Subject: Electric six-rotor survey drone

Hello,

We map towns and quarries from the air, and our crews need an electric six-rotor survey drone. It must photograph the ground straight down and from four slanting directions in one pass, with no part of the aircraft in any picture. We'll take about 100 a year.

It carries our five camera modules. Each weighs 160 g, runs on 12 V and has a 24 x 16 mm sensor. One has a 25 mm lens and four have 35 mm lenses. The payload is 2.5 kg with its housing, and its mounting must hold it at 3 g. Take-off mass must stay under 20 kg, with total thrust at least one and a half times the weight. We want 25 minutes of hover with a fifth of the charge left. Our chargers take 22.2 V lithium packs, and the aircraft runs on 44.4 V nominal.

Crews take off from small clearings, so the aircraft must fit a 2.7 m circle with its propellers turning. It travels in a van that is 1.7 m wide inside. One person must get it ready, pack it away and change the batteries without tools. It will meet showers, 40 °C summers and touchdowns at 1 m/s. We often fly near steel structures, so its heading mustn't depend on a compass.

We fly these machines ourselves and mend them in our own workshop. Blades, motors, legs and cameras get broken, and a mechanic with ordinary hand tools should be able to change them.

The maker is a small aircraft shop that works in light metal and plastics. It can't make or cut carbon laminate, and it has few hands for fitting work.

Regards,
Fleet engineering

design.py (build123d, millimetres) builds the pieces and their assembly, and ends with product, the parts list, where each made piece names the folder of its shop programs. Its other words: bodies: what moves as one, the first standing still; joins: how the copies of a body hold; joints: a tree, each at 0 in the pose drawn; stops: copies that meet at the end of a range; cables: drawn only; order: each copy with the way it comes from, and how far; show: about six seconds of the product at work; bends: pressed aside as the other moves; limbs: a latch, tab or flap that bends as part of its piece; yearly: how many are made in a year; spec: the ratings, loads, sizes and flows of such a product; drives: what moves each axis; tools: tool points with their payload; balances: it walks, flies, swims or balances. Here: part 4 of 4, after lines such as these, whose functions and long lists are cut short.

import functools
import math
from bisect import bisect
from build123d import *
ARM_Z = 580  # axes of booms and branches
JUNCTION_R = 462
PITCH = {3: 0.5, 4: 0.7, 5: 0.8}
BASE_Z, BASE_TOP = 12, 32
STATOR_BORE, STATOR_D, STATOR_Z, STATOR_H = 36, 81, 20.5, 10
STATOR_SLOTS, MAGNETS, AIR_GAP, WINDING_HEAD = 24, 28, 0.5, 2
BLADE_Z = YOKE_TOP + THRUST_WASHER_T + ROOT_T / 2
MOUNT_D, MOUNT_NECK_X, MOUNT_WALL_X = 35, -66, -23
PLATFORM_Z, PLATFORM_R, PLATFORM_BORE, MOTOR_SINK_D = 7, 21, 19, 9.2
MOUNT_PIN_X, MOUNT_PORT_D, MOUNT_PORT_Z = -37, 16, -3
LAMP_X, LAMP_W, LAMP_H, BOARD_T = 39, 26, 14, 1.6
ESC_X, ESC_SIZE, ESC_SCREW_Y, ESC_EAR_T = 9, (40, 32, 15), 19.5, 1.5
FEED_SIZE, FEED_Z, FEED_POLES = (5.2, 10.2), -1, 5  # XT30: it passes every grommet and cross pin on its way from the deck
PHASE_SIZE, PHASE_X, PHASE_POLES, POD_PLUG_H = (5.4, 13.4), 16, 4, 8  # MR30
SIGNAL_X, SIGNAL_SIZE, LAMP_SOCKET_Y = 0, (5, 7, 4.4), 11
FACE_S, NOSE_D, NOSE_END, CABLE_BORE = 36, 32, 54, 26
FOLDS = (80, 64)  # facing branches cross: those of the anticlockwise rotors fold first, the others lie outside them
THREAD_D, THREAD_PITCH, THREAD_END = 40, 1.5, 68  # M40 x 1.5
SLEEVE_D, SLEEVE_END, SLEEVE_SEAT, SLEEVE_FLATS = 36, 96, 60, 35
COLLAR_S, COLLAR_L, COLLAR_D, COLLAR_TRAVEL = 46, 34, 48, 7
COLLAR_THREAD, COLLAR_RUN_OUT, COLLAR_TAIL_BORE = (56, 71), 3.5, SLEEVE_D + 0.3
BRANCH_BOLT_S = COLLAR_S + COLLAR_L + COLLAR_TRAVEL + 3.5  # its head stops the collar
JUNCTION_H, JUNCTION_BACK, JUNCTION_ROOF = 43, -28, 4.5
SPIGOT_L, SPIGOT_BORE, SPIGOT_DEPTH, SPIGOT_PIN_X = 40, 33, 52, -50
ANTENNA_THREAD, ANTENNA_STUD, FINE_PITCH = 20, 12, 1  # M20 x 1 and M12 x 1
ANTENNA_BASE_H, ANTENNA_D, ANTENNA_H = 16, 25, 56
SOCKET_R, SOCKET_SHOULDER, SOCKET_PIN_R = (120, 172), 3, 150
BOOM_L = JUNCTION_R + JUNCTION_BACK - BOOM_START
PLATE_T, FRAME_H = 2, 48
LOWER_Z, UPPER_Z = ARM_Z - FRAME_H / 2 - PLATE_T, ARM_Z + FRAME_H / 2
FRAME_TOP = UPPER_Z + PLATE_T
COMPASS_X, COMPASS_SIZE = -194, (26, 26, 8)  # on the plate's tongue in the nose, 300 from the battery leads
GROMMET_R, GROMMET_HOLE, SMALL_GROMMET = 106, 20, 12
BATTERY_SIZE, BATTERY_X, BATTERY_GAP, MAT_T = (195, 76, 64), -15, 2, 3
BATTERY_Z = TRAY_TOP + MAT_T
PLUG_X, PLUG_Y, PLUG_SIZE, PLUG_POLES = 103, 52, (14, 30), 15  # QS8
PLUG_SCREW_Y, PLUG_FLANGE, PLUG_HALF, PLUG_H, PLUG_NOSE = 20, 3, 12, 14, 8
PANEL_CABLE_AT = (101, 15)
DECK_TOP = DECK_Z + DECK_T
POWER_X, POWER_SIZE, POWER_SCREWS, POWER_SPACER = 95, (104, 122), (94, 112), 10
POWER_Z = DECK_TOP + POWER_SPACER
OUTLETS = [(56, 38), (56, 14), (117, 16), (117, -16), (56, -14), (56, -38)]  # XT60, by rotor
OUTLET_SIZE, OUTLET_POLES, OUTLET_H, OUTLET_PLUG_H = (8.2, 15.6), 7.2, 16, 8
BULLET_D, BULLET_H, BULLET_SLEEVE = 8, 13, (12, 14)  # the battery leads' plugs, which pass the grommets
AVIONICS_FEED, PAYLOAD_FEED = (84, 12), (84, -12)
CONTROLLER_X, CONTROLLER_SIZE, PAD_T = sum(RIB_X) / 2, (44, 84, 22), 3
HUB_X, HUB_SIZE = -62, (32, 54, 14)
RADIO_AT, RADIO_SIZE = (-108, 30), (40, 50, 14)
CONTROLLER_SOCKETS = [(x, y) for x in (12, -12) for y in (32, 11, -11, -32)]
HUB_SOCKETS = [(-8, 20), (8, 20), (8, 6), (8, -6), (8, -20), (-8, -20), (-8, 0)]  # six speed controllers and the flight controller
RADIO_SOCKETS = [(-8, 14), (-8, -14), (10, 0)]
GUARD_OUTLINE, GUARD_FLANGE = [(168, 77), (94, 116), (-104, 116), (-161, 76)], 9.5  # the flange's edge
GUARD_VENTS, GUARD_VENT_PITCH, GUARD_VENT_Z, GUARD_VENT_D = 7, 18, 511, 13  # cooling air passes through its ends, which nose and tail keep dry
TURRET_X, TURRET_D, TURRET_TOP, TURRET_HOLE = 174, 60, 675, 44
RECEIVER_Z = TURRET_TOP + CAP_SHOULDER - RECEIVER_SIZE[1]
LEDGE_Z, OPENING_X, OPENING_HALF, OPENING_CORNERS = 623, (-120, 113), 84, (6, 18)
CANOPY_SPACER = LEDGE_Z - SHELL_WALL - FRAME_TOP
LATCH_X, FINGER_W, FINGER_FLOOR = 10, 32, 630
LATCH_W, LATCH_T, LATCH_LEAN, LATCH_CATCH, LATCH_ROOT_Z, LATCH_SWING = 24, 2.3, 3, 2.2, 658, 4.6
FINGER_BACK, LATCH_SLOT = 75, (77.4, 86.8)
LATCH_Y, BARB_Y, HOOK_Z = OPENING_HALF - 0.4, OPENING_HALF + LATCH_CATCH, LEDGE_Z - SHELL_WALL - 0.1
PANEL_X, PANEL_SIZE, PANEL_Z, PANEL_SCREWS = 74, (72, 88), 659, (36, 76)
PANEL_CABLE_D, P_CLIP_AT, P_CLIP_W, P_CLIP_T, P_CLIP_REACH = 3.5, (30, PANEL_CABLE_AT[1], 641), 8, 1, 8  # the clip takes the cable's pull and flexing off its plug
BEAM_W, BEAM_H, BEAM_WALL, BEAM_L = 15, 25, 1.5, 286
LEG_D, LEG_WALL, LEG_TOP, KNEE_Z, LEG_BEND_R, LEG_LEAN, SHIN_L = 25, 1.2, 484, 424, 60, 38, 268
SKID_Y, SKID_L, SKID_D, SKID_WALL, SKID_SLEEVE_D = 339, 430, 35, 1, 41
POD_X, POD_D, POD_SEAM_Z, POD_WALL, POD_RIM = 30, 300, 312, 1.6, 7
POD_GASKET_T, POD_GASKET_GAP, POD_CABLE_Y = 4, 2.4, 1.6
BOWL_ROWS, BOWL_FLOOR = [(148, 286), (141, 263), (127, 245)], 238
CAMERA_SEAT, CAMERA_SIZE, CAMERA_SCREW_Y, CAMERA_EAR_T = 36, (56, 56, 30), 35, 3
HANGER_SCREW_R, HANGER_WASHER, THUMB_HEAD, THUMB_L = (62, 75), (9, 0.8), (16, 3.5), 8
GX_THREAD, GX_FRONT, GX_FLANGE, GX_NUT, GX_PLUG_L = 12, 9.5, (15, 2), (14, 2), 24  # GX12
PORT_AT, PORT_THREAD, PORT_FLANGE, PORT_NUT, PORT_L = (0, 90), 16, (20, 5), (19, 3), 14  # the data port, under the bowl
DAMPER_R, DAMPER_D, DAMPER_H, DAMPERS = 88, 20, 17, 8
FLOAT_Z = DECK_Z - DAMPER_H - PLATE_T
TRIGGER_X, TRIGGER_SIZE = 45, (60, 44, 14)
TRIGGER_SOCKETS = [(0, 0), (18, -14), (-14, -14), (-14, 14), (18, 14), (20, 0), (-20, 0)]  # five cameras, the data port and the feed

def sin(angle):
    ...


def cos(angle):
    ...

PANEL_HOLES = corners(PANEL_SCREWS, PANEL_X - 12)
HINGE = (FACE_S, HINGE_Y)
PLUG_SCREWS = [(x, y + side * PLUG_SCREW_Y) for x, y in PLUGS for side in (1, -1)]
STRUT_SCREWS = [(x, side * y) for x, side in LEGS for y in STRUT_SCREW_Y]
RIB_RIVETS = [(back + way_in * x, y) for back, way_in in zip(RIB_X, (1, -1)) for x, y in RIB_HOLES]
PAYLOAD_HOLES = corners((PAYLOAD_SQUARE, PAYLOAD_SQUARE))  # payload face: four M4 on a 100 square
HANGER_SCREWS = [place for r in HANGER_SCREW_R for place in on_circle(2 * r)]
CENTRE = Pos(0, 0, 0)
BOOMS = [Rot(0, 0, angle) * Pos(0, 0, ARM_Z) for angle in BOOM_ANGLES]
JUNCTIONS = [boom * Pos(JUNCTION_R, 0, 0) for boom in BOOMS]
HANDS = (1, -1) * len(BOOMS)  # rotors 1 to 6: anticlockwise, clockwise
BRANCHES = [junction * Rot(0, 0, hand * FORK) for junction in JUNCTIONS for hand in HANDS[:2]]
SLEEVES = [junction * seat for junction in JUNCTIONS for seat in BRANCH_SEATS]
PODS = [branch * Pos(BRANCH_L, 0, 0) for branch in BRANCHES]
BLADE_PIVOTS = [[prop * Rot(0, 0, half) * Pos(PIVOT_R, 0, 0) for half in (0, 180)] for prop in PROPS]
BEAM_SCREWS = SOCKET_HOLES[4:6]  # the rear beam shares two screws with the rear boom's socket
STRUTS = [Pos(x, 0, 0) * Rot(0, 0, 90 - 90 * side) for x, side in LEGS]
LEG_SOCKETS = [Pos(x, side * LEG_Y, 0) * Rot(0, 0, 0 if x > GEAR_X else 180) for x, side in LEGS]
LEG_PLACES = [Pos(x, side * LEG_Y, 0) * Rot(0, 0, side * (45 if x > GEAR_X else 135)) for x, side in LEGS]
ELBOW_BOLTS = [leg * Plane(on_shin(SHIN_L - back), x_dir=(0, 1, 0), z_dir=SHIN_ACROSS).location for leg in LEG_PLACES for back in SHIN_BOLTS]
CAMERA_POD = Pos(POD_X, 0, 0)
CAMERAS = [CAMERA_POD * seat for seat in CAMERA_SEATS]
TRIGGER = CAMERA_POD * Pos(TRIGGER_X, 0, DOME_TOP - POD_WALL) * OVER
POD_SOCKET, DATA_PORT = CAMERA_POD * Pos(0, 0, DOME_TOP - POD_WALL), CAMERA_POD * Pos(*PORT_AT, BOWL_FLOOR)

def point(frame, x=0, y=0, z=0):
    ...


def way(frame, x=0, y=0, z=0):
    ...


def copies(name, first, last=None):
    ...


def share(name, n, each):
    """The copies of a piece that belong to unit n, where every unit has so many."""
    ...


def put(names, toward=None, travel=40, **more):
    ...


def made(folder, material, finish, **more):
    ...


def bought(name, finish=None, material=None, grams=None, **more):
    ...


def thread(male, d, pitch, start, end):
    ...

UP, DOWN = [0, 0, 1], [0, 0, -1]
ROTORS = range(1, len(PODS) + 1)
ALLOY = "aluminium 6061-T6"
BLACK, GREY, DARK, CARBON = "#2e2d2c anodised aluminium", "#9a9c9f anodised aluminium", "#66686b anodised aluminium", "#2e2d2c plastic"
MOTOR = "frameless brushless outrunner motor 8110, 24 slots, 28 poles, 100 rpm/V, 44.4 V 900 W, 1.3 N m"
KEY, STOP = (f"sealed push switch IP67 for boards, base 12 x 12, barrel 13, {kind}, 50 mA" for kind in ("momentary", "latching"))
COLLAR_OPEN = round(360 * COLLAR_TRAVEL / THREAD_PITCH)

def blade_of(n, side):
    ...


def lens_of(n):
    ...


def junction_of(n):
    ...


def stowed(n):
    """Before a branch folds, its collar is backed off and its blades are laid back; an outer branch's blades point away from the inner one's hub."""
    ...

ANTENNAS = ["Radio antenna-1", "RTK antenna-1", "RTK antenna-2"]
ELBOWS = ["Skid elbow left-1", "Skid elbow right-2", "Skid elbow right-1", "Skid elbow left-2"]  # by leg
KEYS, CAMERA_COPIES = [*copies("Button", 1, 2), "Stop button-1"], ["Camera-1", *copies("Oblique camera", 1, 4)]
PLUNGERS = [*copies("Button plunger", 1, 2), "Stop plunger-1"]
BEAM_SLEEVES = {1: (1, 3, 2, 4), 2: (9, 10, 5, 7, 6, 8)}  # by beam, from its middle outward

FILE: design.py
PIECES = {
    "Canopy": made("canopy", "ABS", "#383939 paint"),
    "Hatch": made("hatch", "PA12", "#383939 paint"),
    "Hatch gasket": made("hatch_gasket", "foam", "black foam"),
    "Latch seal": made("latch_seal", "foam", "black foam"),
    "Panel seal": made("panel_seal", "rubber", "black rubber"),
    "Receiver cap": made("receiver_cap", "PA12", "#efdf68 paint"),
    "Belly": made("belly", "ABS", "#7a7b7d paint", inside="black plastic"),
    "Lower plate": made("lower_plate", ALLOY, BLACK),
    "Upper plate": made("upper_plate", ALLOY, BLACK),
    "Side web": made("side_web", ALLOY, BLACK),
    "Frame post": made("frame_post", ALLOY, BLACK),
    "Deck post": made("deck_post", ALLOY, BLACK),
    "Equipment deck": made("equipment_deck", ALLOY, BLACK),
    "Deck rib": made("deck_rib", ALLOY, BLACK),
    "Deck guard": made("deck_guard", "ABS", "black plastic"),
    "Battery tray": made("battery_tray", ALLOY, BLACK),
    "Battery mat": made("battery_mat", "foam", "black foam"),
    "Boom socket": made("boom_socket", ALLOY, BLACK),
    "Boom fairing": made("boom_fairing", "PA12", "#2e2d2c plastic"),
    "Junction": made("junction", ALLOY, DARK, threads=[thread(False, ANTENNA_THREAD, FINE_PITCH, (0, 0, JUNCTION_H / 2), (0, 0, JUNCTION_H / 2 - JUNCTION_ROOF))]),
    "Junction cover": made("junction_cover", ALLOY, DARK),
    "Antenna base": made("antenna_base", "acetal (POM)", "#55575a plastic", threads=[thread(True, ANTENNA_THREAD, FINE_PITCH, (0, 0, -1.6), (0, 0, -7)), thread(False, ANTENNA_STUD, FINE_PITCH, (0, 0, ANTENNA_BASE_H), (0, 0, -7))]),
    "Hinge pin": made("hinge_pin", "stainless steel 303", "stainless steel"),
    "Branch sleeve": made("branch_sleeve", ALLOY, GREY, threads=[thread(True, THREAD_D, THREAD_PITCH, (NOSE_END, 0, 0), (THREAD_END, 0, 0))]),
    "Lock collar": made("lock_collar", ALLOY, GREY, threads=[thread(False, THREAD_D, THREAD_PITCH, (COLLAR_THREAD[0], 0, 0), (COLLAR_THREAD[1], 0, 0))]),
    "Motor mount": made("motor_mount", ALLOY, GREY),
    "Pod shell": made("pod_shell", "PC-ABS", "#31302e plastic"),
    "Pod dish": made("pod_dish", "PC-ABS", "#31302e plastic"),
    "Green lens": made("lamp_lens", "resin", "#1f8a3c plastic"),
    "Red lens": made("lamp_lens", "resin", "#b01818 plastic"),
    "Lamp board": made("lamp_board", "FR4", "green"),
    "Motor base": made("motor_base", ALLOY, BLACK),
    "Motor shaft": made("motor_shaft", "stainless steel 303", "stainless steel"),
    "Motor bell": made("motor_bell", ALLOY, GREY),
    "Prop yoke": made("prop_yoke", ALLOY, GREY),
    "Prop cap": made("prop_cap", ALLOY, GREY),
    "Blade sleeve": made("blade_sleeve", "aluminium 7075-T6", DARK),
    "Blade CCW": made("blade_ccw", "PPS-GF40", "#2e2d2c plastic"),
    "Blade CW": made("blade_cw", "PPS-GF40", "#2e2d2c plastic"),
    "Power board": made("power_board", "FR4", "green"),
    "Panel board": made("panel_board", "FR4", "green"),
    "Gear beam": made("gear_beam", ALLOY, BLACK),
    "Crush sleeve": made("crush_sleeve", ALLOY, "plain aluminium"),
    "Leg strut": made("leg_strut", ALLOY, BLACK),
    "Leg socket": made("leg_socket", ALLOY, BLACK),
    "Leg": made("leg", ALLOY, BLACK),
    "Skid elbow right": made("skid_elbow_right", "PA12", "#2e2d2c plastic"),
    "Skid elbow left": made("skid_elbow_left", "PA12", "#2e2d2c plastic"),
    "Skid sleeve": made("skid_sleeve", "foam", "#474848 foam"),
    "Payload plate": made("payload_plate", ALLOY, BLACK),
    "Camera dome": made("camera_dome", "ASA", "#6f6e70 plastic"),
    "Dome lug": made("dome_lug", "PA12", "#e4e3e1 plastic"),
    "Pod hanger": made("pod_hanger", ALLOY, BLACK),
    "Camera bowl": made("camera_bowl", "PA12", "#e4e3e1 plastic"),
    "Bowl gasket": made("bowl_gasket", "foam", "#efdf68 foam"),

    "Boom tube": bought("roll-wrapped carbon tube 40 x 38, cut to length", CARBON, "carbon fibre and epoxy", 59),
    "Branch tube": bought("roll-wrapped carbon tube 30 x 26, cut to length", CARBON, "carbon fibre and epoxy", 102),
    "Skid tube": bought("roll-wrapped carbon tube 35 x 33, cut to length", CARBON, "carbon fibre and epoxy", 71),
    "Motor stator": bought(MOTOR, "copper", "electrical steel and copper", 175),
    "Magnet rotor": bought(MOTOR, GREY, "steel and neodymium", 70),
    "Bearing outer ring": bought("BEARING 6900"),
    "Bearing inner ring": bought("BEARING 6900"),
    "Preload washer": bought("wave spring washer for bearing 608, 21.6 x 17.8 x 0.3, 30 N", "bright steel", "spring steel", 0.28, flexible=True),
    "Circlip": bought("shaft circlip DIN 471 10 x 1, groove 9.6 x 1.1", "blackened spring steel", "spring steel", 0.43, flexible=True),
    "Speed controller": bought("potted brushless speed controller 12S 44.4 V 40 A with XT30 and MR30 sockets, lamp output and two mounting ears", "black plastic", "aluminium and epoxy", 38),
    "Feed plug": bought("XT30 plug, 30 A", "yellow plastic", "nylon and brass", 1),
    "Phase plug": bought("MR30 three-pole plug, 30 A", "yellow plastic", "nylon and brass", 1.4),
    "Blade screw": bought("ISO7380 M4x20", "blackened steel"),
    "Thrust washer": bought("ptfe washer M10, 10.5 x 18 x 1", "white plastic", "ptfe", 0.37),
    "Friction washer": bought("wave spring washer 16 x 10.3 x 0.2, free height 1.5, 25 N at 0.7", "bright steel", "stainless spring steel", 0.19, flexible=True),
    "Hub screw": bought("ISO7380 M3x25", "blackened steel"),
    "Motor screw": bought("ISO10642 M4x10"),
    "Controller screw": bought("ISO7380 M3x6"),
    "Pod screw": bought("TAPPING 2.9x9.5"),
    "Mount pin": bought("slotted spring pin ISO 8752 4 x 35", "stainless steel", "stainless spring steel", 2.1),
    "Leg pin": bought("slotted spring pin ISO 8752 6 x 35", "stainless steel", "stainless spring steel", 4.8),
    "Spigot pin": bought("slotted spring pin ISO 8752 5 x 40", "stainless steel", "stainless spring steel", 3.8),
    "Socket pin": bought("slotted spring pin ISO 8752 5 x 45", "stainless steel", "stainless spring steel", 4.3),
    "Branch bolt": bought("ISO4762 M4x45", "stainless steel"),
    "Branch nut": bought("ISO10511 M4", "stainless steel"),
    "Hinge bush": bought("flanged plain bush 6 x 8 x 8, flange 12, plastic", "dark grey plastic", "filled pa6 with solid lubricant", 0.35),
    "Collar ring": bought("ORING 35.5x2"),
    "Hinge clip": bought("DIN6799 5"),
    "Cover screw": bought("ISO7380 M3x6", "stainless steel"),
    "Radio antenna": bought("stub antenna 2.4 GHz 25 x 56, stud M12 x 1", "#9a9b9d plastic", "ABS", 18, threads=[thread(True, ANTENNA_STUD, FINE_PITCH, (0, 0, 0), (0, 0, -10))]),
    "RTK antenna": bought("helical GNSS antenna 25 x 56, stud M12 x 1", "#31302e plastic", "ABS", 18, threads=[thread(True, ANTENNA_STUD, FINE_PITCH, (0, 0, 0), (0, 0, -10))]),
    "Socket screw": bought("ISO7380 M4x8"),
    "Beam screw": bought("ISO7380 M4x35"),
    "Post screw": bought("ISO7380 M3x8"),
    "Deck screw": bought("ISO7380 M3x8"),
    "Grommet": bought("rubber grommet for a 20 mm hole, 20 x 15, 2 mm panel", "black rubber", "rubber", 1.99, flexible=True),
    "Plate grommet": bought("rubber grommet for a 12 mm hole, 12 x 8, 2 mm panel", "black rubber", "rubber", 0.95, flexible=True),
    "Deck grommet": bought("rubber grommet for a 12 mm hole, 12 x 8, 1.5 mm panel", "black rubber", "rubber", 0.91, flexible=True),
    "Well trim": bought("self-adhesive rubber edge trim, U for a 2 mm panel, cut to length", "black rubber", "rubber", 2.4, flexible=True),
    "Drain hose": bought("soft PVC hose 6 x 4, cut to length", "black rubber", "PVC", 3.2, flexible=True),
    "Mount grommet": bought("rubber grommet for a 16 mm hole, 16 x 12, 4 mm panel", "black rubber", "rubber", 1.4, flexible=True),
    "Rib rivet": bought("RIVET 3x3", "plain aluminium", "aluminium"),
    "Guard nut": bought("CLINCH M3"),
    "Guard screw": bought("ISO7380 M3x6", "stainless steel"),
    "Belly nut": bought("CLINCH M3"),
    "Deck nut": bought("CLINCH M4"),
    "Payload nut": bought("CLINCH M4"),
    "Board spacer": bought("aluminium hexagon spacer M3 x 10, tapped through", "plain aluminium", "aluminium", 0.55, threads=[thread(False, 3, PITCH[3], (0, 0, 0), (0, 0, POWER_SPACER))]),
    "Canopy spacer": bought("aluminium hexagon spacer M3 x 15, tapped through", "plain aluminium", "aluminium", 0.8, threads=[thread(False, 3, PITCH[3], (0, 0, 0), (0, 0, CANOPY_SPACER))]),
    "Board screw": bought("ISO7380 M3x6"),
    "Belly screw": bought("ISO7380 M3x6", "stainless steel"),
    "Plug screw": bought("ISO7380 M3x8"),
    "Tray screw": bought("ISO7380 M3x6"),
    "Tray nut": bought("CLINCH M3"),
    "Plug nut": bought("CLINCH M3"),
    "Canopy screw": bought("ISO7380 M3x8"),
    "Flight controller": bought("flight controller with gyroscopes, accelerometers, barometer and safety-switch input, 5 V 3 W", "dark grey plastic", "aluminium and ABS", 73),
    "Controller pad": bought("self-adhesive damping foam pad 44 x 84 x 3", "black foam", "foam", 1.5),
    "Signal hub": bought("passive signal hub, 6 PWM outputs with a fused lamp feed, 5 V 2 W", "black plastic", "ABS", 22),
    "Radio": bought("telemetry and control radio 2.4 GHz, 5 V 3 W", "black anodised aluminium", "aluminium", 35),
    "RTK receiver": bought("dual-antenna RTK receiver, 5 V 1.5 W", "black anodised aluminium", "aluminium", 35),
    "Satellite receiver": bought("GNSS receiver, 5 V 0.5 W", "black plastic", "ABS", 24),
    "Compass": bought("potted three-axis compass module with lead, 5 V 0.1 W", "black plastic", "ABS", 8),
    "Battery": bought("semi-solid lithium polymer pack 6S 22.2 V 22 Ah 10C with carrying loop, protection board and thermistor", "#2b3f66 plastic", "lithium polymer cells", 2050),
    "Battery strap": bought("hook-and-loop battery strap 20 x 600", "black fabric", "webbing", 11, flexible=True),
    "Battery socket": bought("QS8 panel socket, 8 mm contacts, 180 A", "black plastic", "nylon and brass", 24),
    "Battery plug": bought("QS8-S anti-spark plug, 8 mm contacts, 180 A", "black plastic", "nylon and brass", 20),
    "Main socket": bought("8 mm bullet socket with solder spigot, 180 A", "gold", "brass", 4.3),
    "Main plug": bought("8 mm bullet plug in an insulating sleeve, 180 A", "red plastic", "nylon and brass", 7),
    "Outlet": bought("XT60 board socket, 60 A", "yellow plastic", "nylon and brass", 3.5),
    "Outlet plug": bought("XT60 plug, 60 A", "yellow plastic", "nylon and brass", 3.5),
    "Rotor fuse": bought("mini blade fuse 30 A 58 V in a holder for boards", "#1f8a3c plastic", "nylon and brass", 3),
    "Button": bought(KEY, "#55575a plastic", "ABS", 1.5),
    "Button plunger": bought(KEY, "#55575a plastic", "ABS", 0.5),
    "Stop button": bought(STOP, "#55575a plastic", "ABS", 2),
    "Stop plunger": bought(STOP, "#55575a plastic", "ABS", 0.5),
    "Cable clip": bought("nylon P-clip for a 3.5 mm cable, band 8 wide, hole 3.2", "black plastic", "nylon", 0.3),
    "Clip screw": bought("TAPPING 2.9x9.5"),
    "Display": bought("OLED display module 1.3 inch, I2C, 5 V 0.1 W", "black glass", "glass and FR4", 6),
    "Panel screw": bought("TAPPING 2.2x6.5"),
    "Strut screw": bought("ISO7380 M5x35", "stainless steel"),
    "Leg bolt": bought("ISO4762 M5x30", "stainless steel"),
    "Leg nut": bought("ISO7040 M5", "stainless steel"),
    "Elbow bolt": bought("ISO7380 M4x35", "brass"),
    "Elbow nut": bought("ISO10511 M4", "blackened steel"),
    "Damper": bought("hollow silicone damper ball 20 x 17 for 9 mm holes, 2.7 N/mm, 400 g", "black rubber", "silicone", 2.2, flexible=True),
    "Catch spacer": bought("aluminium round spacer M4 x 20, plain, outside 8", "plain aluminium", "aluminium", 1.9),
    "Catch washer": bought("large or penny washer M4, 16 x 1.2, zinc steel", "zinc steel", "mild steel", 1.8),
    "Catch bolt": bought("ISO7380 M4x30"),
    "Hanger screw": bought("ISO7380 M3x10", "stainless steel"),
    "Hanger washer": bought("large or penny washer M3, 9 x 0.8, zinc steel", "zinc steel", "mild steel", 0.35),
    "Hanger nut": bought("ISO10511 M3", "stainless steel"),
    "Dome screw": bought("knurled thumb screw M4 x 8, head 16", BLACK, "aluminium", 2, threads=[thread(True, 4, PITCH[4], (0, 0, 0), (0, 0, -THUMB_L))]),
    "Pod socket": bought("GX12 four-pole panel socket, 5 A", "nickel", "zinc and nylon", 6.2, threads=[thread(True, GX_THREAD, FINE_PITCH, (0, 0, 0), (0, 0, GX_FRONT))]),
    "Pod nut": bought("panel nut M12 x 1", "nickel", "brass", 1, threads=[thread(False, GX_THREAD, FINE_PITCH, (0, 0, 0), (0, 0, GX_NUT[1]))]),
    "Pod plug": bought("GX12 four-pole plug with coupling ring and cable clamp, 5 A", "nickel", "zinc and nylon", 12.6, threads=[thread(False, GX_THREAD, FINE_PITCH, (0, 0, 0), (0, 0, -5))]),
    "Data port": bought("sealed USB-C panel socket M16 x 1 with cap", "black plastic", "nylon and brass", 6, threads=[thread(True, PORT_THREAD, FINE_PITCH, (0, 0, 0), (0, 0, PORT_L))]),
    "Port nut": bought("panel nut M16 x 1", "black plastic", "nylon", 0.4, threads=[thread(False, PORT_THREAD, FINE_PITCH, (0, 0, 0), (0, 0, PORT_NUT[1]))]),
    "Dome insert": bought("INSERT M4x8"),
    "Bowl screw": bought("ISO7380 M4x10", "stainless steel"),
    "Trigger box": bought("five-camera trigger and logging unit, 12 V 3 W", "black plastic", "ABS", 45),
    "Camera": bought("mapping camera module 24 MP with 25 mm lens, 12 V 4 W", "black anodised aluminium", "aluminium and glass", 160),
    "Oblique camera": bought("mapping camera module 24 MP with 35 mm lens, 12 V 4 W", "black anodised aluminium", "aluminium and glass", 160),
    "Camera screw": bought("TAPPING 2.9x9.5"),
    "Window": bought("coated glass window 52 x 2", "clear", "glass", 10.6),
}

BODIES = {"frame": ["Lower plate-1"], "hatch": ["Hatch-1", "Panel board-1", "Display-1", *KEYS, *PLUNGERS, "Cable clip-1", "Clip screw-1", "Panel seal-1", *copies("Latch seal", 1, 2), *copies("Panel screw", 1, 4)]}
JOINS, JOINTS, STOPS, DRIVES = [], [], [], []  # machine screws without a lock nut get a medium thread-locker, which is listed as no join

for n, hand, branch, sleeve, pod in zip(ROTORS, HANDS, BRANCHES, SLEEVES, PODS):
    fixed = ("Branch sleeve", "Branch tube", "Branch bolt", "Branch nut", "Motor mount", "Mount pin", "Mount grommet", "Pod shell", "Pod dish", "Lamp board", "Speed controller", "Feed plug", "Phase plug", "Motor base", "Motor stator", "Preload washer")
    turning = ("Motor shaft", "Motor bell", "Magnet rotor", "Circlip", "Prop yoke", "Prop cap")
    BODIES[f"branch {n}"] = [*(f"{name}-{n}" for name in fixed), lens_of(n), *share("Hinge bush", n, 2), *share("Pod screw", n, 2), *share("Controller screw", n, 2), *share("Motor screw", n, 4), *share("Bearing outer ring", n, 2)]
    BODIES[f"collar {n}"] = [f"Lock collar-{n}", f"Collar ring-{n}"]
    BODIES[f"rotor {n}"] = [*(f"{name}-{n}" for name in turning), *share("Hub screw", n, 4), *(copy for name in ("Bearing inner ring", "Blade sleeve", "Blade screw", "Thrust washer", "Friction washer") for copy in share(name, n, 2))]
    JOINS += [[f"{a}-{n}", f"{b}-{n}", how] for a, b, how in (
        ("Branch tube", "Branch sleeve", "glue"), ("Branch tube", "Motor mount", "glue"), ("Mount pin", "Motor mount", "press"),
        ("Lamp board", "Pod dish", "glue"),  # a dab of silicone in its guides, which peels off
        ("Feed plug", "Speed controller", "press"), ("Phase plug", "Speed controller", "press"), ("Motor stator", "Motor base", "glue"), ("Magnet rotor", "Motor bell", "glue"), ("Motor shaft", "Motor bell", "press"))]
    JOINS += [[lens_of(n), f"Pod dish-{n}", "glue"], *([bush, f"Branch sleeve-{n}", "press"] for bush in share("Hinge bush", n, 2)), [f"Bearing outer ring-{2 * n - 1}", f"Motor base-{n}", "press"]]
    JOINS += [[inner, f"Motor shaft-{n}", "press"] for inner in share("Bearing inner ring", n, 2)]
    fold, before = FOLDS[hand < 0], {} if hand > 0 else {**stowed(n % len(PODS) + 1), f"fold {n % len(PODS) + 1}": FOLDS[0]}
    JOINTS += [
        {"name": f"fold {n}", "type": "hinge", "on": "frame", "moves": f"branch {n}", "at": point(sleeve, *HINGE), "axis": way(sleeve, z=1), "range": [0, fold], "after": {**before, **stowed(n)}, "holds_by": [f"Lock collar-{n}", junction_of(n)]},
        {"name": f"collar {n}", "type": "screw", "on": f"branch {n}", "moves": f"collar {n}", "at": point(branch, COLLAR_S), "axis": way(branch, x=1), "pitch": THREAD_PITCH, "range": [0, COLLAR_OPEN], "holds_by": [f"Collar ring-{n}", f"Branch sleeve-{n}"]},
        {"name": f"rotor {n}", "type": "hinge", "on": f"branch {n}", "moves": f"rotor {n}", "at": point(pod, z=STATOR_Z), "axis": way(pod, z=hand)}]
    STOPS += [{"joint": f"fold {n}", "at": at, "between": [f"Branch sleeve-{n}", junction_of(n)]} for at in (0, fold)]
    STOPS += [{"joint": f"collar {n}", "at": at, "between": [f"Lock collar-{n}", stop]} for at, stop in ((0, junction_of(n)), (COLLAR_OPEN, f"Branch bolt-{n}"))]
    DRIVES.append({"joint": f"rotor {n}", "by": [f"Motor stator-{n}", f"Magnet rotor-{n}"], "rated": 1.3, "peak": 2.5, "speed": 3400 * 6})  # hover takes 0.9 N m at 2400 rpm, full thrust 1.8 at 3400
    for side, letter, pivot in zip((1, 2), "ab", BLADE_PIVOTS[n - 1]):
        name = f"blade {n}{letter}"
        BODIES[name] = [blade_of(n, side)]
        JOINTS.append({"name": name, "type": "hinge", "on": f"rotor {n}", "moves": name, "at": point(pivot, z=BLADE_Z), "axis": UP, "range": [-90, 90], "holds_by": [f"Friction washer-{2 * n - 2 + side}", blade_of(n, side)]})
        STOPS += [{"joint": name, "at": at, "between": [blade_of(n, side), f"Prop yoke-{n}"]} for at in (-90, 90)]

for k in (1, 2, 3):
    JOINS += [[f"{a}-{k}", f"{b}-{k}", how] for a, b, how in (
        ("Boom tube", "Boom socket", "glue"), ("Boom tube", "Junction", "glue"), ("Boom fairing", "Boom tube", "glue"), ("Socket pin", "Boom socket", "press"), ("Spigot pin", "Junction", "press"))]
for k, elbow in enumerate(ELBOWS, 1):
    JOINS += [[f"Leg-{k}", f"Leg socket-{k}", "glue"], [f"Leg pin-{k}", f"Leg socket-{k}", "press"], [elbow, f"Skid tube-{2 - k % 2}", "glue"]]
JOINS += [[f"Crush sleeve-{k}", f"Gear beam-{beam}", "glue"] for beam, sleeves in BEAM_SLEEVES.items() for k in sleeves]
JOINS += [[f"Skid sleeve-{k}", f"Skid tube-{k}", "glue"] for k in (1, 2)]
JOINS += [[nut, "Equipment deck-1", "press"] for nut in copies("Belly nut", 1, 6) + copies("Deck nut", 1, 2)]
JOINS += [[nut, "Lower plate-1", "press"] for nut in copies("Tray nut", 1, 6) + copies("Guard nut", 1, 10)]
JOINS += [[nut, "Upper plate-1", "press"] for nut in copies("Plug nut", 1, 4)]
JOINS += [[nut, "Payload plate-1", "press"] for nut in copies("Payload nut", 1, 4)]
JOINS += [[lug, "Camera dome-1", "glue"] for lug in copies("Dome lug", 1, 4)]
JOINS += [[f"Dome insert-{k}", f"Dome lug-{k}", "press"] for k in range(1, 5)]  # set with heat
JOINS += [[pane, "Camera bowl-1", "glue"] for pane in copies("Window", 1, 5)]
JOINS += [[part, "Panel board-1", "solder"] for part in [*KEYS, "Display-1"]]
JOINS += [[f"{box}-1", "Equipment deck-1", "glue"] for box in ("Signal hub", "Radio", "RTK receiver")]  # foam tape, which peels off
JOINS += [[f"{kind} plug-{k}", f"{kind} socket-{k}", "press"] for kind in ("Battery", "Main") for k in (1, 2)]  # all power plugs hold by their sprung contacts, and pull out by hand
JOINS += [[f"{a}-{k}", f"{b}-1", how] for k in (1, 2) for a, b, how in (("Main socket", "Power board", "solder"), ("Drain hose", "Canopy", "glue"), ("Well trim", "Upper plate", "glue"), ("Latch seal", "Hatch", "glue"))]
JOINS += [join for n in ROTORS for join in ([f"Outlet-{n}", "Power board-1", "solder"], [f"Rotor fuse-{n}", "Power board-1", "solder"], [f"Outlet plug-{n}", f"Outlet-{n}", "press"])]
JOINS += [[strap, held, "tie"] for strap in copies("Battery strap", 1, 2) for held in ("Battery-1", "Battery-2")]  # drawn tight and closed by hook and loop
JOINS += [["Receiver cap-1", "Canopy-1", "glue"]]
JOINS += [[f"{a}-1", f"{b}-1", "glue"] for a, b in (  # self-adhesive backs and foam tape, which peel off
    ("Controller pad", "Equipment deck"), ("Flight controller", "Controller pad"), ("Battery mat", "Battery tray"), ("Hatch gasket", "Canopy"), ("Bowl gasket", "Camera bowl"), ("Panel seal", "Hatch"), ("Satellite receiver", "Receiver cap"), ("Compass", "Lower plate"), ("Trigger box", "Camera dome"))]

LATCHES = [{"name": name, "of": "Hatch-1", "at": [LATCH_X, side * (LATCH_Y - LATCH_LEAN - LATCH_T / 2), LATCH_ROOT_Z], "axis": [-side, 0, 0], "range": [0, LATCH_SWING],
            "box": [[LATCH_X - LATCH_W / 2 - 0.5, min(ends), HOOK_Z - 7], [LATCH_X + LATCH_W / 2 + 0.5, max(ends), LATCH_ROOT_Z]]}
           for name, side in (("starboard latch", 1), ("port latch", -1)) for ends in [(side * (LATCH_SLOT[0] + 0.2), side * (BARB_Y + 0.3))]]
STOPS.append({"joint": "hatch", "at": 0, "between": ["Hatch-1", "Hatch gasket-1"]})
JOINTS.append({"name": "hatch", "type": "slide", "on": "frame", "moves": "hatch", "at": [LATCH_X, 0, LEDGE_Z], "axis": UP, "range": [0, 70], "comes_out": True,
               "after": {latch["name"]: LATCH_SWING for latch in LATCHES}, "holds_by": "hand"})  # by hand while it is off, by its two latches when it is shut


def motor_steps(n):
    lower, upper = ([f"Bearing outer ring-{k}", f"Bearing inner ring-{k}"] for k in (2 * n - 1, 2 * n))
    return [{"group": f"bell {n}", "steps": [put(f"Motor bell-{n}"), put(f"Motor shaft-{n}", UP), put(f"Magnet rotor-{n}", DOWN), put(upper, DOWN)]},
            {"group": f"motor {n}", "steps": [put(f"Motor base-{n}"), put(f"Motor stator-{n}", UP), put(f"Preload washer-{n}", UP), put(f"@bell {n}", UP), put(lower, DOWN), put(f"Circlip-{n}", DOWN)]}]


def branch_steps(n):
    branch = BRANCHES[n - 1]
    out, across = way(branch, x=1), way(branch, y=1)
    return [*motor_steps(n),
            {"group": f"dish {n}", "steps": [put(f"Pod dish-{n}"), put(f"Lamp board-{n}", UP), put(lens_of(n), out)]},
            {"group": f"controller {n}", "steps": [put(f"Speed controller-{n}"), put(f"Feed plug-{n}", way(branch, x=-1), 15), put(f"Phase plug-{n}", out, 25)]},
            {"group": f"collar {n}", "steps": [put(f"Lock collar-{n}"), put(f"Collar ring-{n}", out, 15)]},
            {"group": f"branch {n}", "steps": [
                put(f"Branch sleeve-{n}"), put(f"Hinge bush-{2 * n - 1}", UP), put(f"Hinge bush-{2 * n}", DOWN), put(f"@collar {n}", out, 60), put(f"Branch tube-{n}", out, 50),
                put(f"Branch bolt-{n}", UP, 50), put(f"Branch nut-{n}", DOWN), put(f"Motor mount-{n}", out, 50), put(f"Mount pin-{n}", across, 50), put(f"Mount grommet-{n}", out),
                put(f"Pod shell-{n}", UP), put(f"@motor {n}", UP),
                put(share("Motor screw", n, 4), DOWN), put(f"@controller {n}", DOWN), put(share("Controller screw", n, 2), DOWN), put(f"@dish {n}", DOWN), put(share("Pod screw", n, 2), DOWN)]}]


def arm_steps(k):
    inward, fork = way(BOOMS[k - 1], x=-1), (2 * k - 1, 2 * k)
    hinges = [step for n in fork for step in (put(f"@branch {n}", way(BRANCHES[n - 1], x=1)), put(f"Hinge pin-{n}", UP, 50), put(f"Hinge clip-{n}", way(BOOMS[k - 1], y=HANDS[n - 1]), 15))]
    return [*branch_steps(fork[0]), *branch_steps(fork[1]), {"group": f"arm {k}", "steps": [
        put(f"Junction-{k}"), put(f"Boom tube-{k}", inward, 50), put(f"Spigot pin-{k}", UP, 50), put(f"Boom fairing-{k}", inward, BOOM_L + 10), put(f"Boom socket-{k}", inward, 60), put(f"Socket pin-{k}", UP, 55),
        put(f"Antenna base-{k}", UP), put(ANTENNAS[k - 1], UP), *hinges, put(f"Junction cover-{k}", DOWN), put(share("Cover screw", k, 4), DOWN)]}]


def propeller_steps(n):
    return [put(f"Prop yoke-{n}", UP), put(share("Blade sleeve", n, 2), UP), put(share("Thrust washer", n, 2), UP), put([blade_of(n, 1), blade_of(n, 2)], UP), put(share("Friction washer", n, 2), UP),
            put(f"Prop cap-{n}", UP), put(share("Hub screw", n, 4), UP), put(share("Blade screw", n, 2), UP)]


def leg_steps(k):
    leg_, bolt = LEG_PLACES[k - 1], ELBOW_BOLTS[2 * k - 1]
    return {"group": f"leg {k}", "steps": [
        put(f"Leg-{k}"), put(f"Leg socket-{k}", UP, 50), put(ELBOWS[k - 1], way(leg_, sin(LEG_LEAN), 0, -cos(LEG_LEAN)), 60),
        put(share("Elbow bolt", k, 2), way(bolt, z=1), 45), put(share("Elbow nut", k, 2), way(bolt, z=-1))]}


def beam_steps(beam):
    ys = [y for _, y in STRUT_SCREWS + BEAM_SCREWS]
    return {"group": f"beam {beam}", "steps": [put(f"Gear beam-{beam}"), *(put(f"Crush sleeve-{k}", [0, math.copysign(1, ys[k - 1]), 0], BEAM_L / 2) for k in BEAM_SLEEVES[beam])]}


def skid_steps(k):
    return [leg_steps(k), leg_steps(k + 2), {"group": f"skid {k}", "steps": [
        put(f"Skid tube-{k}"), put(f"Skid sleeve-{k}", [1, 0, 0], SKID_L + 10), put(f"@leg {k}", [-1, 0, 0], 50), put(f"@leg {k + 2}", [1, 0, 0], 50)]}]


ORDER = [
    *(step for k in (1, 2, 3) for step in arm_steps(k)), *skid_steps(1), *skid_steps(2), beam_steps(1), beam_steps(2),
    {"group": "upper plate", "steps": [
        put("Upper plate-1"), put(copies("Plug nut", 1, 4), DOWN), put("Plate grommet-1", UP), put("Well trim-1", [-1, 0, 0], 10), put("Well trim-2", [1, 0, 0], 10),
        put(copies("Canopy spacer", 1, 4), UP), put(copies("Canopy screw", 1, 4), DOWN),
        put(copies("Battery socket", 1, 2), UP), put(copies("Plug screw", 1, 4), UP)]},
    {"group": "power board", "steps": [put("Power board-1"), put(copies("Outlet", 1, 6) + copies("Rotor fuse", 1, 6) + copies("Main socket", 1, 2), UP)]},
    {"group": "deck", "steps": [
        put("Equipment deck-1"), put(copies("Belly nut", 1, 6) + copies("Deck nut", 1, 2), UP), put(copies("Deck rib", 1, 2), UP), put(copies("Rib rivet", 1, len(RIB_RIVETS)), UP),
        put("Deck grommet-1", UP), put(copies("Damper", 1, DAMPERS), DOWN),
        put(copies("Board spacer", 1, 4), UP), put(copies("Board screw", 1, 4), DOWN), put("@power board", UP), put(copies("Board screw", 5, 8), UP),
        put(["Controller pad-1", "Signal hub-1", "Radio-1", "RTK receiver-1"], UP), put("Flight controller-1", UP)]},
    {"group": "canopy", "steps": [put("Canopy-1"), put("Receiver cap-1", UP), put("Satellite receiver-1", DOWN), put("Hatch gasket-1", UP, 60)]},
    {"group": "panel", "steps": [put("Panel board-1"), *(put(list(switch), UP) for switch in zip(KEYS, PLUNGERS)), put("Display-1", UP)]},
    {"group": "hatch", "steps": [put("Hatch-1"), put(copies("Latch seal", 1, 2), DOWN), put("Panel seal-1", DOWN, 70), put("@panel", DOWN, 70), put(copies("Panel screw", 1, 4), DOWN), put("Cable clip-1", DOWN), put("Clip screw-1", DOWN)]},
    {"group": "payload plate", "steps": [put("Payload plate-1"), put(copies("Payload nut", 1, 4), UP)]},
    {"group": "dome", "steps": [
        put("Camera dome-1"), put(copies("Dome lug", 1, 4), DOWN), put(copies("Dome insert", 1, 4), DOWN),
        put(copies("Pod hanger", 1, 4), UP), put(copies("Hanger washer", 1, 8), DOWN), put(copies("Hanger screw", 1, 8), DOWN),
        *(put(f"Hanger nut-{k}", path=[[0, 0, 8], [-y, x, 0]]) for k, (x, y) in enumerate(HANGER_SCREWS, 1)),
        put("Trigger box-1", DOWN, 120), put("Pod socket-1", DOWN, 120), put("Pod nut-1", UP)]},
    {"group": "bowl", "steps": [put("Camera bowl-1"), put("Data port-1", DOWN), put("Port nut-1", UP, 80), *(step for k, seat in enumerate(CAMERAS, 1) for step in (
        put(f"Window-{k}", way(seat, z=1), 90), put(CAMERA_COPIES[k - 1], way(seat, z=1), 100), put(share("Camera screw", k, 2), way(seat, z=1)))), put("Bowl gasket-1", UP)]},
    {"group": "camera pod", "steps": [put("@dome"), put("@bowl", DOWN, 80), put(copies("Bowl screw", 1, 4), DOWN, 80), put("Pod plug-1", UP)]},
    {"group": "tray", "steps": [put("Battery tray-1"), put("Battery mat-1", UP)]},
    put("Lower plate-1"), put(copies("Tray nut", 1, 6), DOWN), put(copies("Guard nut", 1, 10), UP), put(copies("Grommet", 1, 5), UP), put(copies("Frame post", 1, 6), UP), put(copies("Post screw", 1, 6), DOWN), put(copies("Deck post", 1, 4), DOWN), put(copies("Deck screw", 1, 4), UP),
    *(put(f"@arm {k}", UP, 60) for k in (1, 2, 3)), put(copies("Socket screw", 1, 10), DOWN), put("@beam 1", DOWN), put("@beam 2", DOWN), put(copies("Beam screw", 1, 2), DOWN),
    put(copies("Side web", 1, 3), UP, 60), put("@upper plate", UP), put(copies("Socket screw", 11, 22) + copies("Post screw", 7, 12), UP),
    put("@deck", DOWN, 60), put(copies("Deck screw", 5, 8), DOWN), put(copies("Outlet plug", 1, 6) + copies("Main plug", 1, 2), UP, 12),
    put("Deck guard-1", DOWN, 100), put(copies("Guard screw", 1, 10), DOWN), put("Compass-1", UP), put("Belly-1", DOWN, 100), put(copies("Belly screw", 1, 6), DOWN),
    *(put(f"Leg strut-{k}", way(strut, 0, 1, -0.3), 90) for k, strut in enumerate(STRUTS, 1)), put(copies("Strut screw", 1, 8), UP),
    put("@skid 1", DOWN), put("@skid 2", DOWN),
    *(step for k, socket in enumerate(LEG_SOCKETS, 1) for step in (put(f"Leg pin-{k}", way(socket, x=1), 40), put(f"Leg bolt-{k}", way(socket, x=1), 32), put(f"Leg nut-{k}", way(socket, x=-1), 12))),
    put("@payload plate", DOWN), put(copies("Catch spacer", 1, 2), DOWN), put(copies("Catch washer", 1, 2), DOWN), put(copies("Catch bolt", 1, 2), DOWN),
    put("@camera pod", DOWN), *(put(f"Dome screw-{k}", path=[[0, 0, -14], [-2 * y, 2 * x, 0]]) for k, (x, y) in enumerate(PAYLOAD_HOLES, 1)),

    put("@canopy", UP, 130), put(copies("Canopy screw", 5, 8), UP), put(copies("Drain hose", 1, 2), in_place="threaded"),
    put(copies("Battery strap", 1, 2), in_place="threaded"),  # through both slots from the service opening; their ends lie open over the canopy's ledge until the packs are in
    put("@tray", UP, 130), put(copies("Tray screw", 1, 6), UP),
    *(step for n in ROTORS for step in propeller_steps(n)),
    put(copies("Battery", 1, 2), UP, 130), put(copies("Battery plug", 1, 2), UP, 60), put("@hatch", UP, 70)]


def station(frame, place, heading, body="frame"):
    return [body, point(frame, *place), way(frame, *heading)]


def cable(d, colour, *stations):
    return {"d": d, "finish": f"{colour} rubber", "through": list(stations)}


def rise(place, heading=1):
    return station(CENTRE, place, (0, 0, heading))


def across_belly(start, end, z):
    """The level run of a cable that rises at start and turns up or down again at end."""
    run = Vector(end[0] - start[0], end[1] - start[1])
    if run.length < 4 * CABLE_BEND:
        return []
    heading = run.normalized()
    return [station(CENTRE, tuple(Vector(*at[:2], z) + heading * step), tuple(heading)) for at, step in ((start, CABLE_BEND), (end, -CABLE_BEND))]


def into_boom(start, boom, side, lane, z):
    """From a plug on the deck, up through the boom's grommet and past both cross pins; a rotor's leads lie in waves between them, slack for the fold."""
    r, y = GROMMET_R - lane * CABLE_PITCH, side * CABLE_PITCH
    below, level = point(boom, r, y, z + CABLE_BEND - ARM_Z), (lane + 2 * (side == 0)) * CABLE_PITCH
    first, last, sways = SOCKET_PIN_R - 5, JUNCTION_R + SPIGOT_PIN_X + 5, BOOM_SWAYS if side else (0, 0)
    beside = [station(boom, (first + (last - first) * k / (len(sways) - 1), (side or 1) * 2 * CABLE_PITCH + sway, level), (1, 0, 0)) for k, sway in enumerate(sways)]
    return [rise(start), *across_belly(start, below, z), station(boom, (r, y, LOWER_Z - 3 - ARM_Z), (0, 0, 1)), station(boom, (r, y, LOWER_Z + 8 - ARM_Z), (0, 0, 1)),
            station(boom, (GROMMET_R + 18, y, level), (1, 0, 0)), *beside]


def rotor_cable(n, start, lane, d, colour, z, *in_pod):
    hand, branch, junction_, body, level = HANDS[n - 1], BRANCHES[n - 1], JUNCTIONS[(n - 1) // 2], f"branch {n}", lane * CABLE_PITCH
    return cable(d, colour, *into_boom(start, BOOMS[(n - 1) // 2], hand, lane, z),
                 station(junction_, (-8, hand * 2 * CABLE_PITCH, level), (1, 0, 0)),
                 station(branch, (SLEEVE_SEAT, -hand * 3, level), (1, 0, 0), body), station(branch, (BRANCH_BOLT_S + 5, -hand * 6, level), (1, 0, 0), body),
                 *(station(PODS[n - 1], place, (1, 0, 0), body) for place in in_pod))


def feed_lead(n, pole, lane, colour):
    """From an XT60 on the power board to the XT30 on the speed controller."""
    (x, y), side = OUTLETS[n - 1], pole * FEED_POLES / 2
    return rotor_cable(n, (x, y + pole * OUTLET_POLES / 2, OUTLET_TOP), lane, 3.5, colour, OUTLET_TOP + CABLE_BEND + CABLE_PITCH * (1 + lane),
                       (MOUNT_NECK_X, side, UNDER_PIN), (MOUNT_PIN_X, side, UNDER_PIN), (ESC_X - ESC_SIZE[0] / 2 - POD_PLUG_H, side, FEED_Z - 0.5))


def signal_lead(n):
    socket = PLATFORM_Z - ESC_SIZE[2] - SIGNAL_SIZE[2] / 2
    return rotor_cable(n, HUB_AT[n - 1], -1, 2.6, "white", OUTLET_TOP + 6, (MOUNT_NECK_X, 0, UNDER_PIN - 3), (MOUNT_WALL_X + 2, 0, UNDER_PIN - 3), (ESC_X - ESC_SIZE[0] / 2, 0, socket), (SIGNAL_X - SIGNAL_SIZE[0] / 2, 0, socket))


def pod_leads(n):
    pod, body, end, under = PODS[n - 1], f"branch {n}", PHASE_X + POD_PLUG_H, PLATFORM_Z - ESC_SIZE[2]
    low = under - PHASE_SIZE[0] / 2 - 0.3
    phases = [cable(3, "black", station(pod, (end, k * PHASE_POLES, low), (1, 0, 0), body), station(pod, (end + 10, k * PHASE_POLES, low + 10), (0, 0, 1), body),
                    station(pod, (end + 10, k * 9, STATOR_Z - WINDING_HEAD), (0, 0, 1), body)) for k in (-1, 0, 1)]
    return [*phases, cable(1.6, "white", *(station(pod, (x, -LAMP_SOCKET_Y, under - SIGNAL_SIZE[2] / 2), (1, 0, 0), body) for x in (PHASE_X + SIGNAL_SIZE[0] / 2, LAMP_X)))]


def socket_on(box, size, socket, z=DECK_TOP):
    return (box[0] + socket[0], box[1] + socket[1], z + size[2] + 3)


def link(start, end, z, colour="black"):
    return cable(3, colour, rise(start), *across_belly(start, end, z), rise(end, -1))


def down_to_deck(lane, end, *first):
    """From above the upper plate, down through the rear grommet to a socket on the deck."""
    at, hole = (GROMMET_R - lane * CABLE_PITCH, 0), (PANEL_CABLE_AT[0] - 4 * lane - 2, PANEL_CABLE_AT[1])
    return cable(PANEL_CABLE_D, "grey", *first, rise((*hole, FRAME_TOP), -1), rise((*hole, UPPER_Z - 2), -1), rise((*at, LOWER_Z + 6), -1), rise((*at, LOWER_Z - 4), -1), *across_belly(at, end, LOWER_Z - 16 - 3.2 * lane), rise(end, -1))


def service_loop():
    """From its clip on the hatch, the panel's cable lies in a loop between the packs' carrying loops, and lifts away with the hatch."""
    x, (clip, y, high), low = PANEL_CABLE_AT[0] - 2, P_CLIP_AT, LEDGE_Z + 8
    held = [station(CENTRE, (at, y, high), (-1, 0, 0), "hatch") for at in (x - 18, clip - P_CLIP_W)]
    return [station(CENTRE, (x, y, PANEL_Z), (0, 0, -1), "hatch"), *held, station(CENTRE, (LOOP_X, y, high), (-1, 0, 0)),
            station(CENTRE, (LOOP_X - y, 0, (high + low) / 2), (0, -1, 0)), station(CENTRE, (LOOP_X, -y, low), (1, 0, 0)), station(CENTRE, (x - 16, y, low), (1, 0, 0)), rise((x, y, low - 16), -1)]


def lanyard():
    """Its eyes lie under a panel screw and a plug screw."""
    (x0, y0), (x1, y1), lane, high, low = PANEL_HOLES[2], PLUG_SCREWS[2], -24, PANEL_Z - 12, LEDGE_Z + 7
    return cable(2, "orange", station(CENTRE, (x0, y0, PANEL_Z - 2), (0, 0, -1), "hatch"), station(CENTRE, (x0 - 24, lane, high), (-1, 0, 0), "hatch"), station(CENTRE, (LANYARD_X, lane, high), (-1, 0, 0)),
                 station(CENTRE, (LANYARD_X, lane, low), (1, 0, 0)), station(CENTRE, (x1 - 18, lane, low), (1, 0, 0)), rise((x1, y1, FRAME_TOP + PLUG_FLANGE + 1.7), -1))


def compass_lead():
    """Over the tongue's edge, through a vent of the guard and under the front beam; it is plugged in through the service opening."""
    edge, y, end = COMPASS_SIZE[1] / 2, GUARD_VENT_PITCH, CONTROLLER_AT[2]
    through = [(x, y, GUARD_VENT_Z) for x in (GUARD_OUTLINE[-1][0], RADIO_AT[0])]
    return cable(3, "grey", station(CENTRE, (COMPASS_X, edge, LOWER_Z + PLATE_T + COMPASS_SIZE[2] / 2), (0, 1, 0)), rise((COMPASS_X, edge + CABLE_BEND, LOWER_Z - 8), -1),
                 *(station(CENTRE, place, (1, 0, 0)) for place in through), *across_belly(through[-1], end, OUTLET_TOP + 13)[1:], rise(end, -1))


def to_camera_pod(start, y, z):
    """It slides in the deck's grommet, so that the plug can be drawn and the dampers can work."""
    return cable(3, "black", rise(start), *across_belly(start, (POD_X, y), z), rise((POD_X, y, DECK_TOP + 10), -1), station(POD_SOCKET, (0, y, GX_FRONT + GX_PLUG_L), (0, 0, -1)))


def from_trigger(socket, *on):
    return cable(3, "black", station(TRIGGER, (*TRIGGER_SOCKETS[socket], TRIGGER_SIZE[2] + 3), (0, 0, 1)), *on)


def round_the_dome(angle, k):
    """Half a turn of slack that ends at angle, so that the bowl can be lowered by a hand's width."""
    return [station(CAMERA_POD * Rot(0, 0, angle - back), (SLACK_R + 4 * k, 0, SLACK_Z), (0, 1, 0)) for back in (150, 90, 30)]


def battery_leads(side):
    """Both leads from a pack to its plug, and the outer pole of its socket down to a plug on the power board."""
    top, leads = FRAME_TOP + PLUG_HALF + PLUG_H, []
    for pole, colour in ((1, "red"), (-1, "black")):
        y = side * PLUG_Y + pole * PLUG_POLES / 2
        leads.append(cable(6, colour, rise((PLUG_X - 40, y, BATTERY_Z + BATTERY_SIZE[2])), rise((PLUG_X - 40, y, top)), station(CENTRE, (PLUG_X - 20, y, top + 20), (1, 0, 0)), rise((PLUG_X, y, top), -1)))
    down = ((PLUG_POLES / 2, FRAME_TOP - PLUG_HALF), (PAIR_PITCH / 2, LOWER_Z + 4), (PAIR_PITCH / 2, LOWER_Z - 2), (0, POWER_Z + BOARD_T + BULLET_H + BULLET_SLEEVE[1]))
    return [*leads, cable(6, "red" if side > 0 else "black", *(rise((PLUG_X, side * (PLUG_Y + y), z), -1) for y, z in down))]


def series_link():
    """Between the sockets' inner poles: down beside one main lead, across just over the power board and up beside the other, so that the battery current encloses almost no area."""
    beside, (x, y, z) = PLUG_Y - PAIR_PITCH / 2, LINK_BEND
    down = [(PLUG_X, PLUG_Y - PLUG_POLES / 2, FRAME_TOP - PLUG_HALF), (PLUG_X, beside, LOWER_Z + 4), (PLUG_X, beside, LOWER_Z - 2), (x, beside, z + beside - y)]
    across = [station(CENTRE, (x, side * y, z), (0, -1, 0)) for side in (1, -1)]
    return cable(6, "blue", *(rise(place, -1) for place in down), *across, *(rise((along, -out, high)) for along, out, high in reversed(down)))


CABLE_PITCH, CABLE_BEND, BOOM_SWAYS = 3.6, 13, (0, 0, 9, -9, 9, -9, 9, -9, 0, 0)
PAIR_PITCH, LINK_BEND = 6.4, (93, 29, 500)
UNDER_PIN, LOOP_X, LANYARD_X, SLACK_R, SLACK_Z = -3.9, -95, -20, 84, 378
OUTLET_TOP = POWER_Z + BOARD_T + OUTLET_H + OUTLET_PLUG_H
CONTROLLER_AT = [socket_on((CONTROLLER_X, 0), CONTROLLER_SIZE, socket, DECK_TOP + PAD_T) for socket in CONTROLLER_SOCKETS]
HUB_AT = [socket_on((HUB_X, 0), HUB_SIZE, socket) for socket in HUB_SOCKETS]
RADIO_PLUGS, RTK_PLUGS = ([socket_on((RADIO_AT[0], side * RADIO_AT[1]), RADIO_SIZE, socket) for socket in RADIO_SOCKETS] for side in (1, -1))

# Rails
# 44.4 V (50.4 full), 37 A in hover, 105 A at full thrust, 160 A for seconds with all six motors at their peak: two 6S packs in series (8 AWG; 180 A QS8 plugs, which are the isolator),
#   through two 180 A bullet plugs and the shunt on the power board to six XT60 outlets. The packs' protection boards open on a short circuit, and a 30 A fuse before each outlet guards its rotor's leads.
#   Rotors 1 to 6: 26 A peak each (2.5 N m at 0.0955 N m/A); a red and a black 14 AWG lead to the XT30 of a 40 A speed controller under the motor; an MR30 and three phase leads to the stator; no brake, no encoder.
#   The feed leads are drawn out from the deck, XT30 first; the main leads go down through their grommets with their bullets on, and the series link is threaded beside them before its second end is soldered.
# 5 V, 3 A, twice: two regulators on the power board, each behind a 2 A fuse and a 56 V surge limiter, joined by diodes, feed the flight controller; it feeds hub, radio, RTK receiver, satellite receiver, compass and panel, each from a current-limited port with a bus of its own.
#   Speed commands and lamps: the flight controller's six outputs pass straight through the hub; a three-core cable goes to each speed controller, and a two-core lead on to its lamp board (5 V, 60 mA).
#   Stop: the latching stop button goes to the flight controller's safety-switch input. On the ground, pressing it or pulling the panel's plug cuts all six outputs and bars arming, and each controller switches its motor off.
#   From take-off to landing that input is latched out, so no contact, plug or core of the panel can stop a rotor. The pilot stops the motors from outside the rotors' ring, by a coded command on the radio's link.
# 12 V, 1.9 A: a regulator on the power board, with the same limiter and fused with 2 A before and 3 A after it, feeds the trigger box through the pod's GX12 plug, and that the five cameras;
#   trigger and exposure feedback go through the same plug to the flight controller, and the pictures come out at the data port.
# The cables are tied to each other and to the plates on both sides of every grommet but the deck's; the ties are not drawn
CABLES = [
    *(feed_lead(n, *lead) for n in ROTORS for lead in ((1, 1, "red"), (-1, 0, "black"))),
    *(signal_lead(n) for n in ROTORS),
    *(lead for n in ROTORS for lead in pod_leads(n)),
    *(cable(2.5, "grey", *into_boom(start, boom, 0, 1, OUTLET_TOP + 2), station(junction_, (-14, 0, 9), (1, 0, 0)), station(junction_, (0, 0, JUNCTION_H / 2 + ANTENNA_BASE_H - 10), (0, 0, 1)))
      for start, boom, junction_ in zip((RADIO_PLUGS[0], *RTK_PLUGS[:2]), BOOMS, JUNCTIONS)),
    *battery_leads(1), *battery_leads(-1), series_link(),
    link((*AVIONICS_FEED, POWER_Z + BOARD_T + 8), CONTROLLER_AT[1], OUTLET_TOP + 8, "red"),
    link(HUB_AT[6], CONTROLLER_AT[5], OUTLET_TOP + 6), link(RADIO_PLUGS[2], CONTROLLER_AT[4], OUTLET_TOP + 10), link(RTK_PLUGS[2], CONTROLLER_AT[7], OUTLET_TOP + 10),
    compass_lead(), down_to_deck(0, CONTROLLER_AT[0], *service_loop()), lanyard(),
    down_to_deck(-1, CONTROLLER_AT[3], rise((TURRET_X, 0, RECEIVER_Z), -1), station(CENTRE, (TURRET_X - 34, 10, FRAME_TOP + 11), (-1, 0.3, 0)), station(CENTRE, (PANEL_CABLE_AT[0] + 16, PANEL_CABLE_AT[1], FRAME_TOP + 11), (-1, 0, 0))),
    to_camera_pod((*PAYLOAD_FEED, POWER_Z + BOARD_T + 8), -POD_CABLE_Y, OUTLET_TOP), to_camera_pod(CONTROLLER_AT[6], POD_CABLE_Y, OUTLET_TOP + 6),
    from_trigger(0, *round_the_dome(-90, 0), station(CAMERAS[0], (0, 0, CAMERA_SEAT + CAMERA_SIZE[2]), (0, 0, -1))),
    *(from_trigger(k, *round_the_dome(90 * k - 45, k), station(seat, (0, 0, CAMERA_SEAT + CAMERA_SIZE[2]), (0, 0, -1))) for k, seat in enumerate(CAMERAS[1:], 1)),
    from_trigger(5, *round_the_dome(90, 5), *(station(DATA_PORT, (0, 0, z), (0, 0, -1)) for z in (POD_SEAM_Z + 40 - BOWL_FLOOR, PORT_L))),
    from_trigger(6, station(POD_SOCKET, (GX_THREAD + 0.5, 0, -TRIGGER_SIZE[2] - 15.5), (-1, 0, 0)), station(POD_SOCKET, (0, 0, -TRIGGER_SIZE[2] - 3), (0, 0, 1)), station(POD_SOCKET, (0, 0, -6.5), (0, 0, 1)))]

product = {
    "name": "Electric hexacopter survey drone",
    "yearly": 100,
    "pieces": PIECES,
    "bodies": BODIES,
    "joins": JOINS,
    "joints": JOINTS,
    "stops": STOPS,
    "limbs": LATCHES,
    "bends": [[seal, latch["name"]] for seal, latch in zip(copies("Latch seal", 1, 2), LATCHES)],
    "drives": DRIVES,
    "tools": [{"on": "Payload plate-1", "at": [POD_X, 0, FLOAT_Z], "payload_kg": 2.5}],
    "balances": True,
    "cables": CABLES,
    "order": ORDER,
    "show": [{"light": True, "seconds": 0.5}, {"move": {f"rotor {n}": 360 for n in ROTORS}, "seconds": 1.5}, {"move": {f"rotor {n}": 3240 for n in ROTORS}, "seconds": 4, "steady": True}],
    "spec": {"grams": 15100, "volts": 44.4,
             "loads": [{"on": "Motor mount-3", "newtons": 57, "way": UP, "at": point(PODS[2], z=BASE_Z)},  # one rotor's full thrust
                       {"on": "Payload plate-1", "newtons": 75, "way": DOWN, "at": [POD_X, 0, FLOAT_Z]}]},  # the payload at 3 g
}
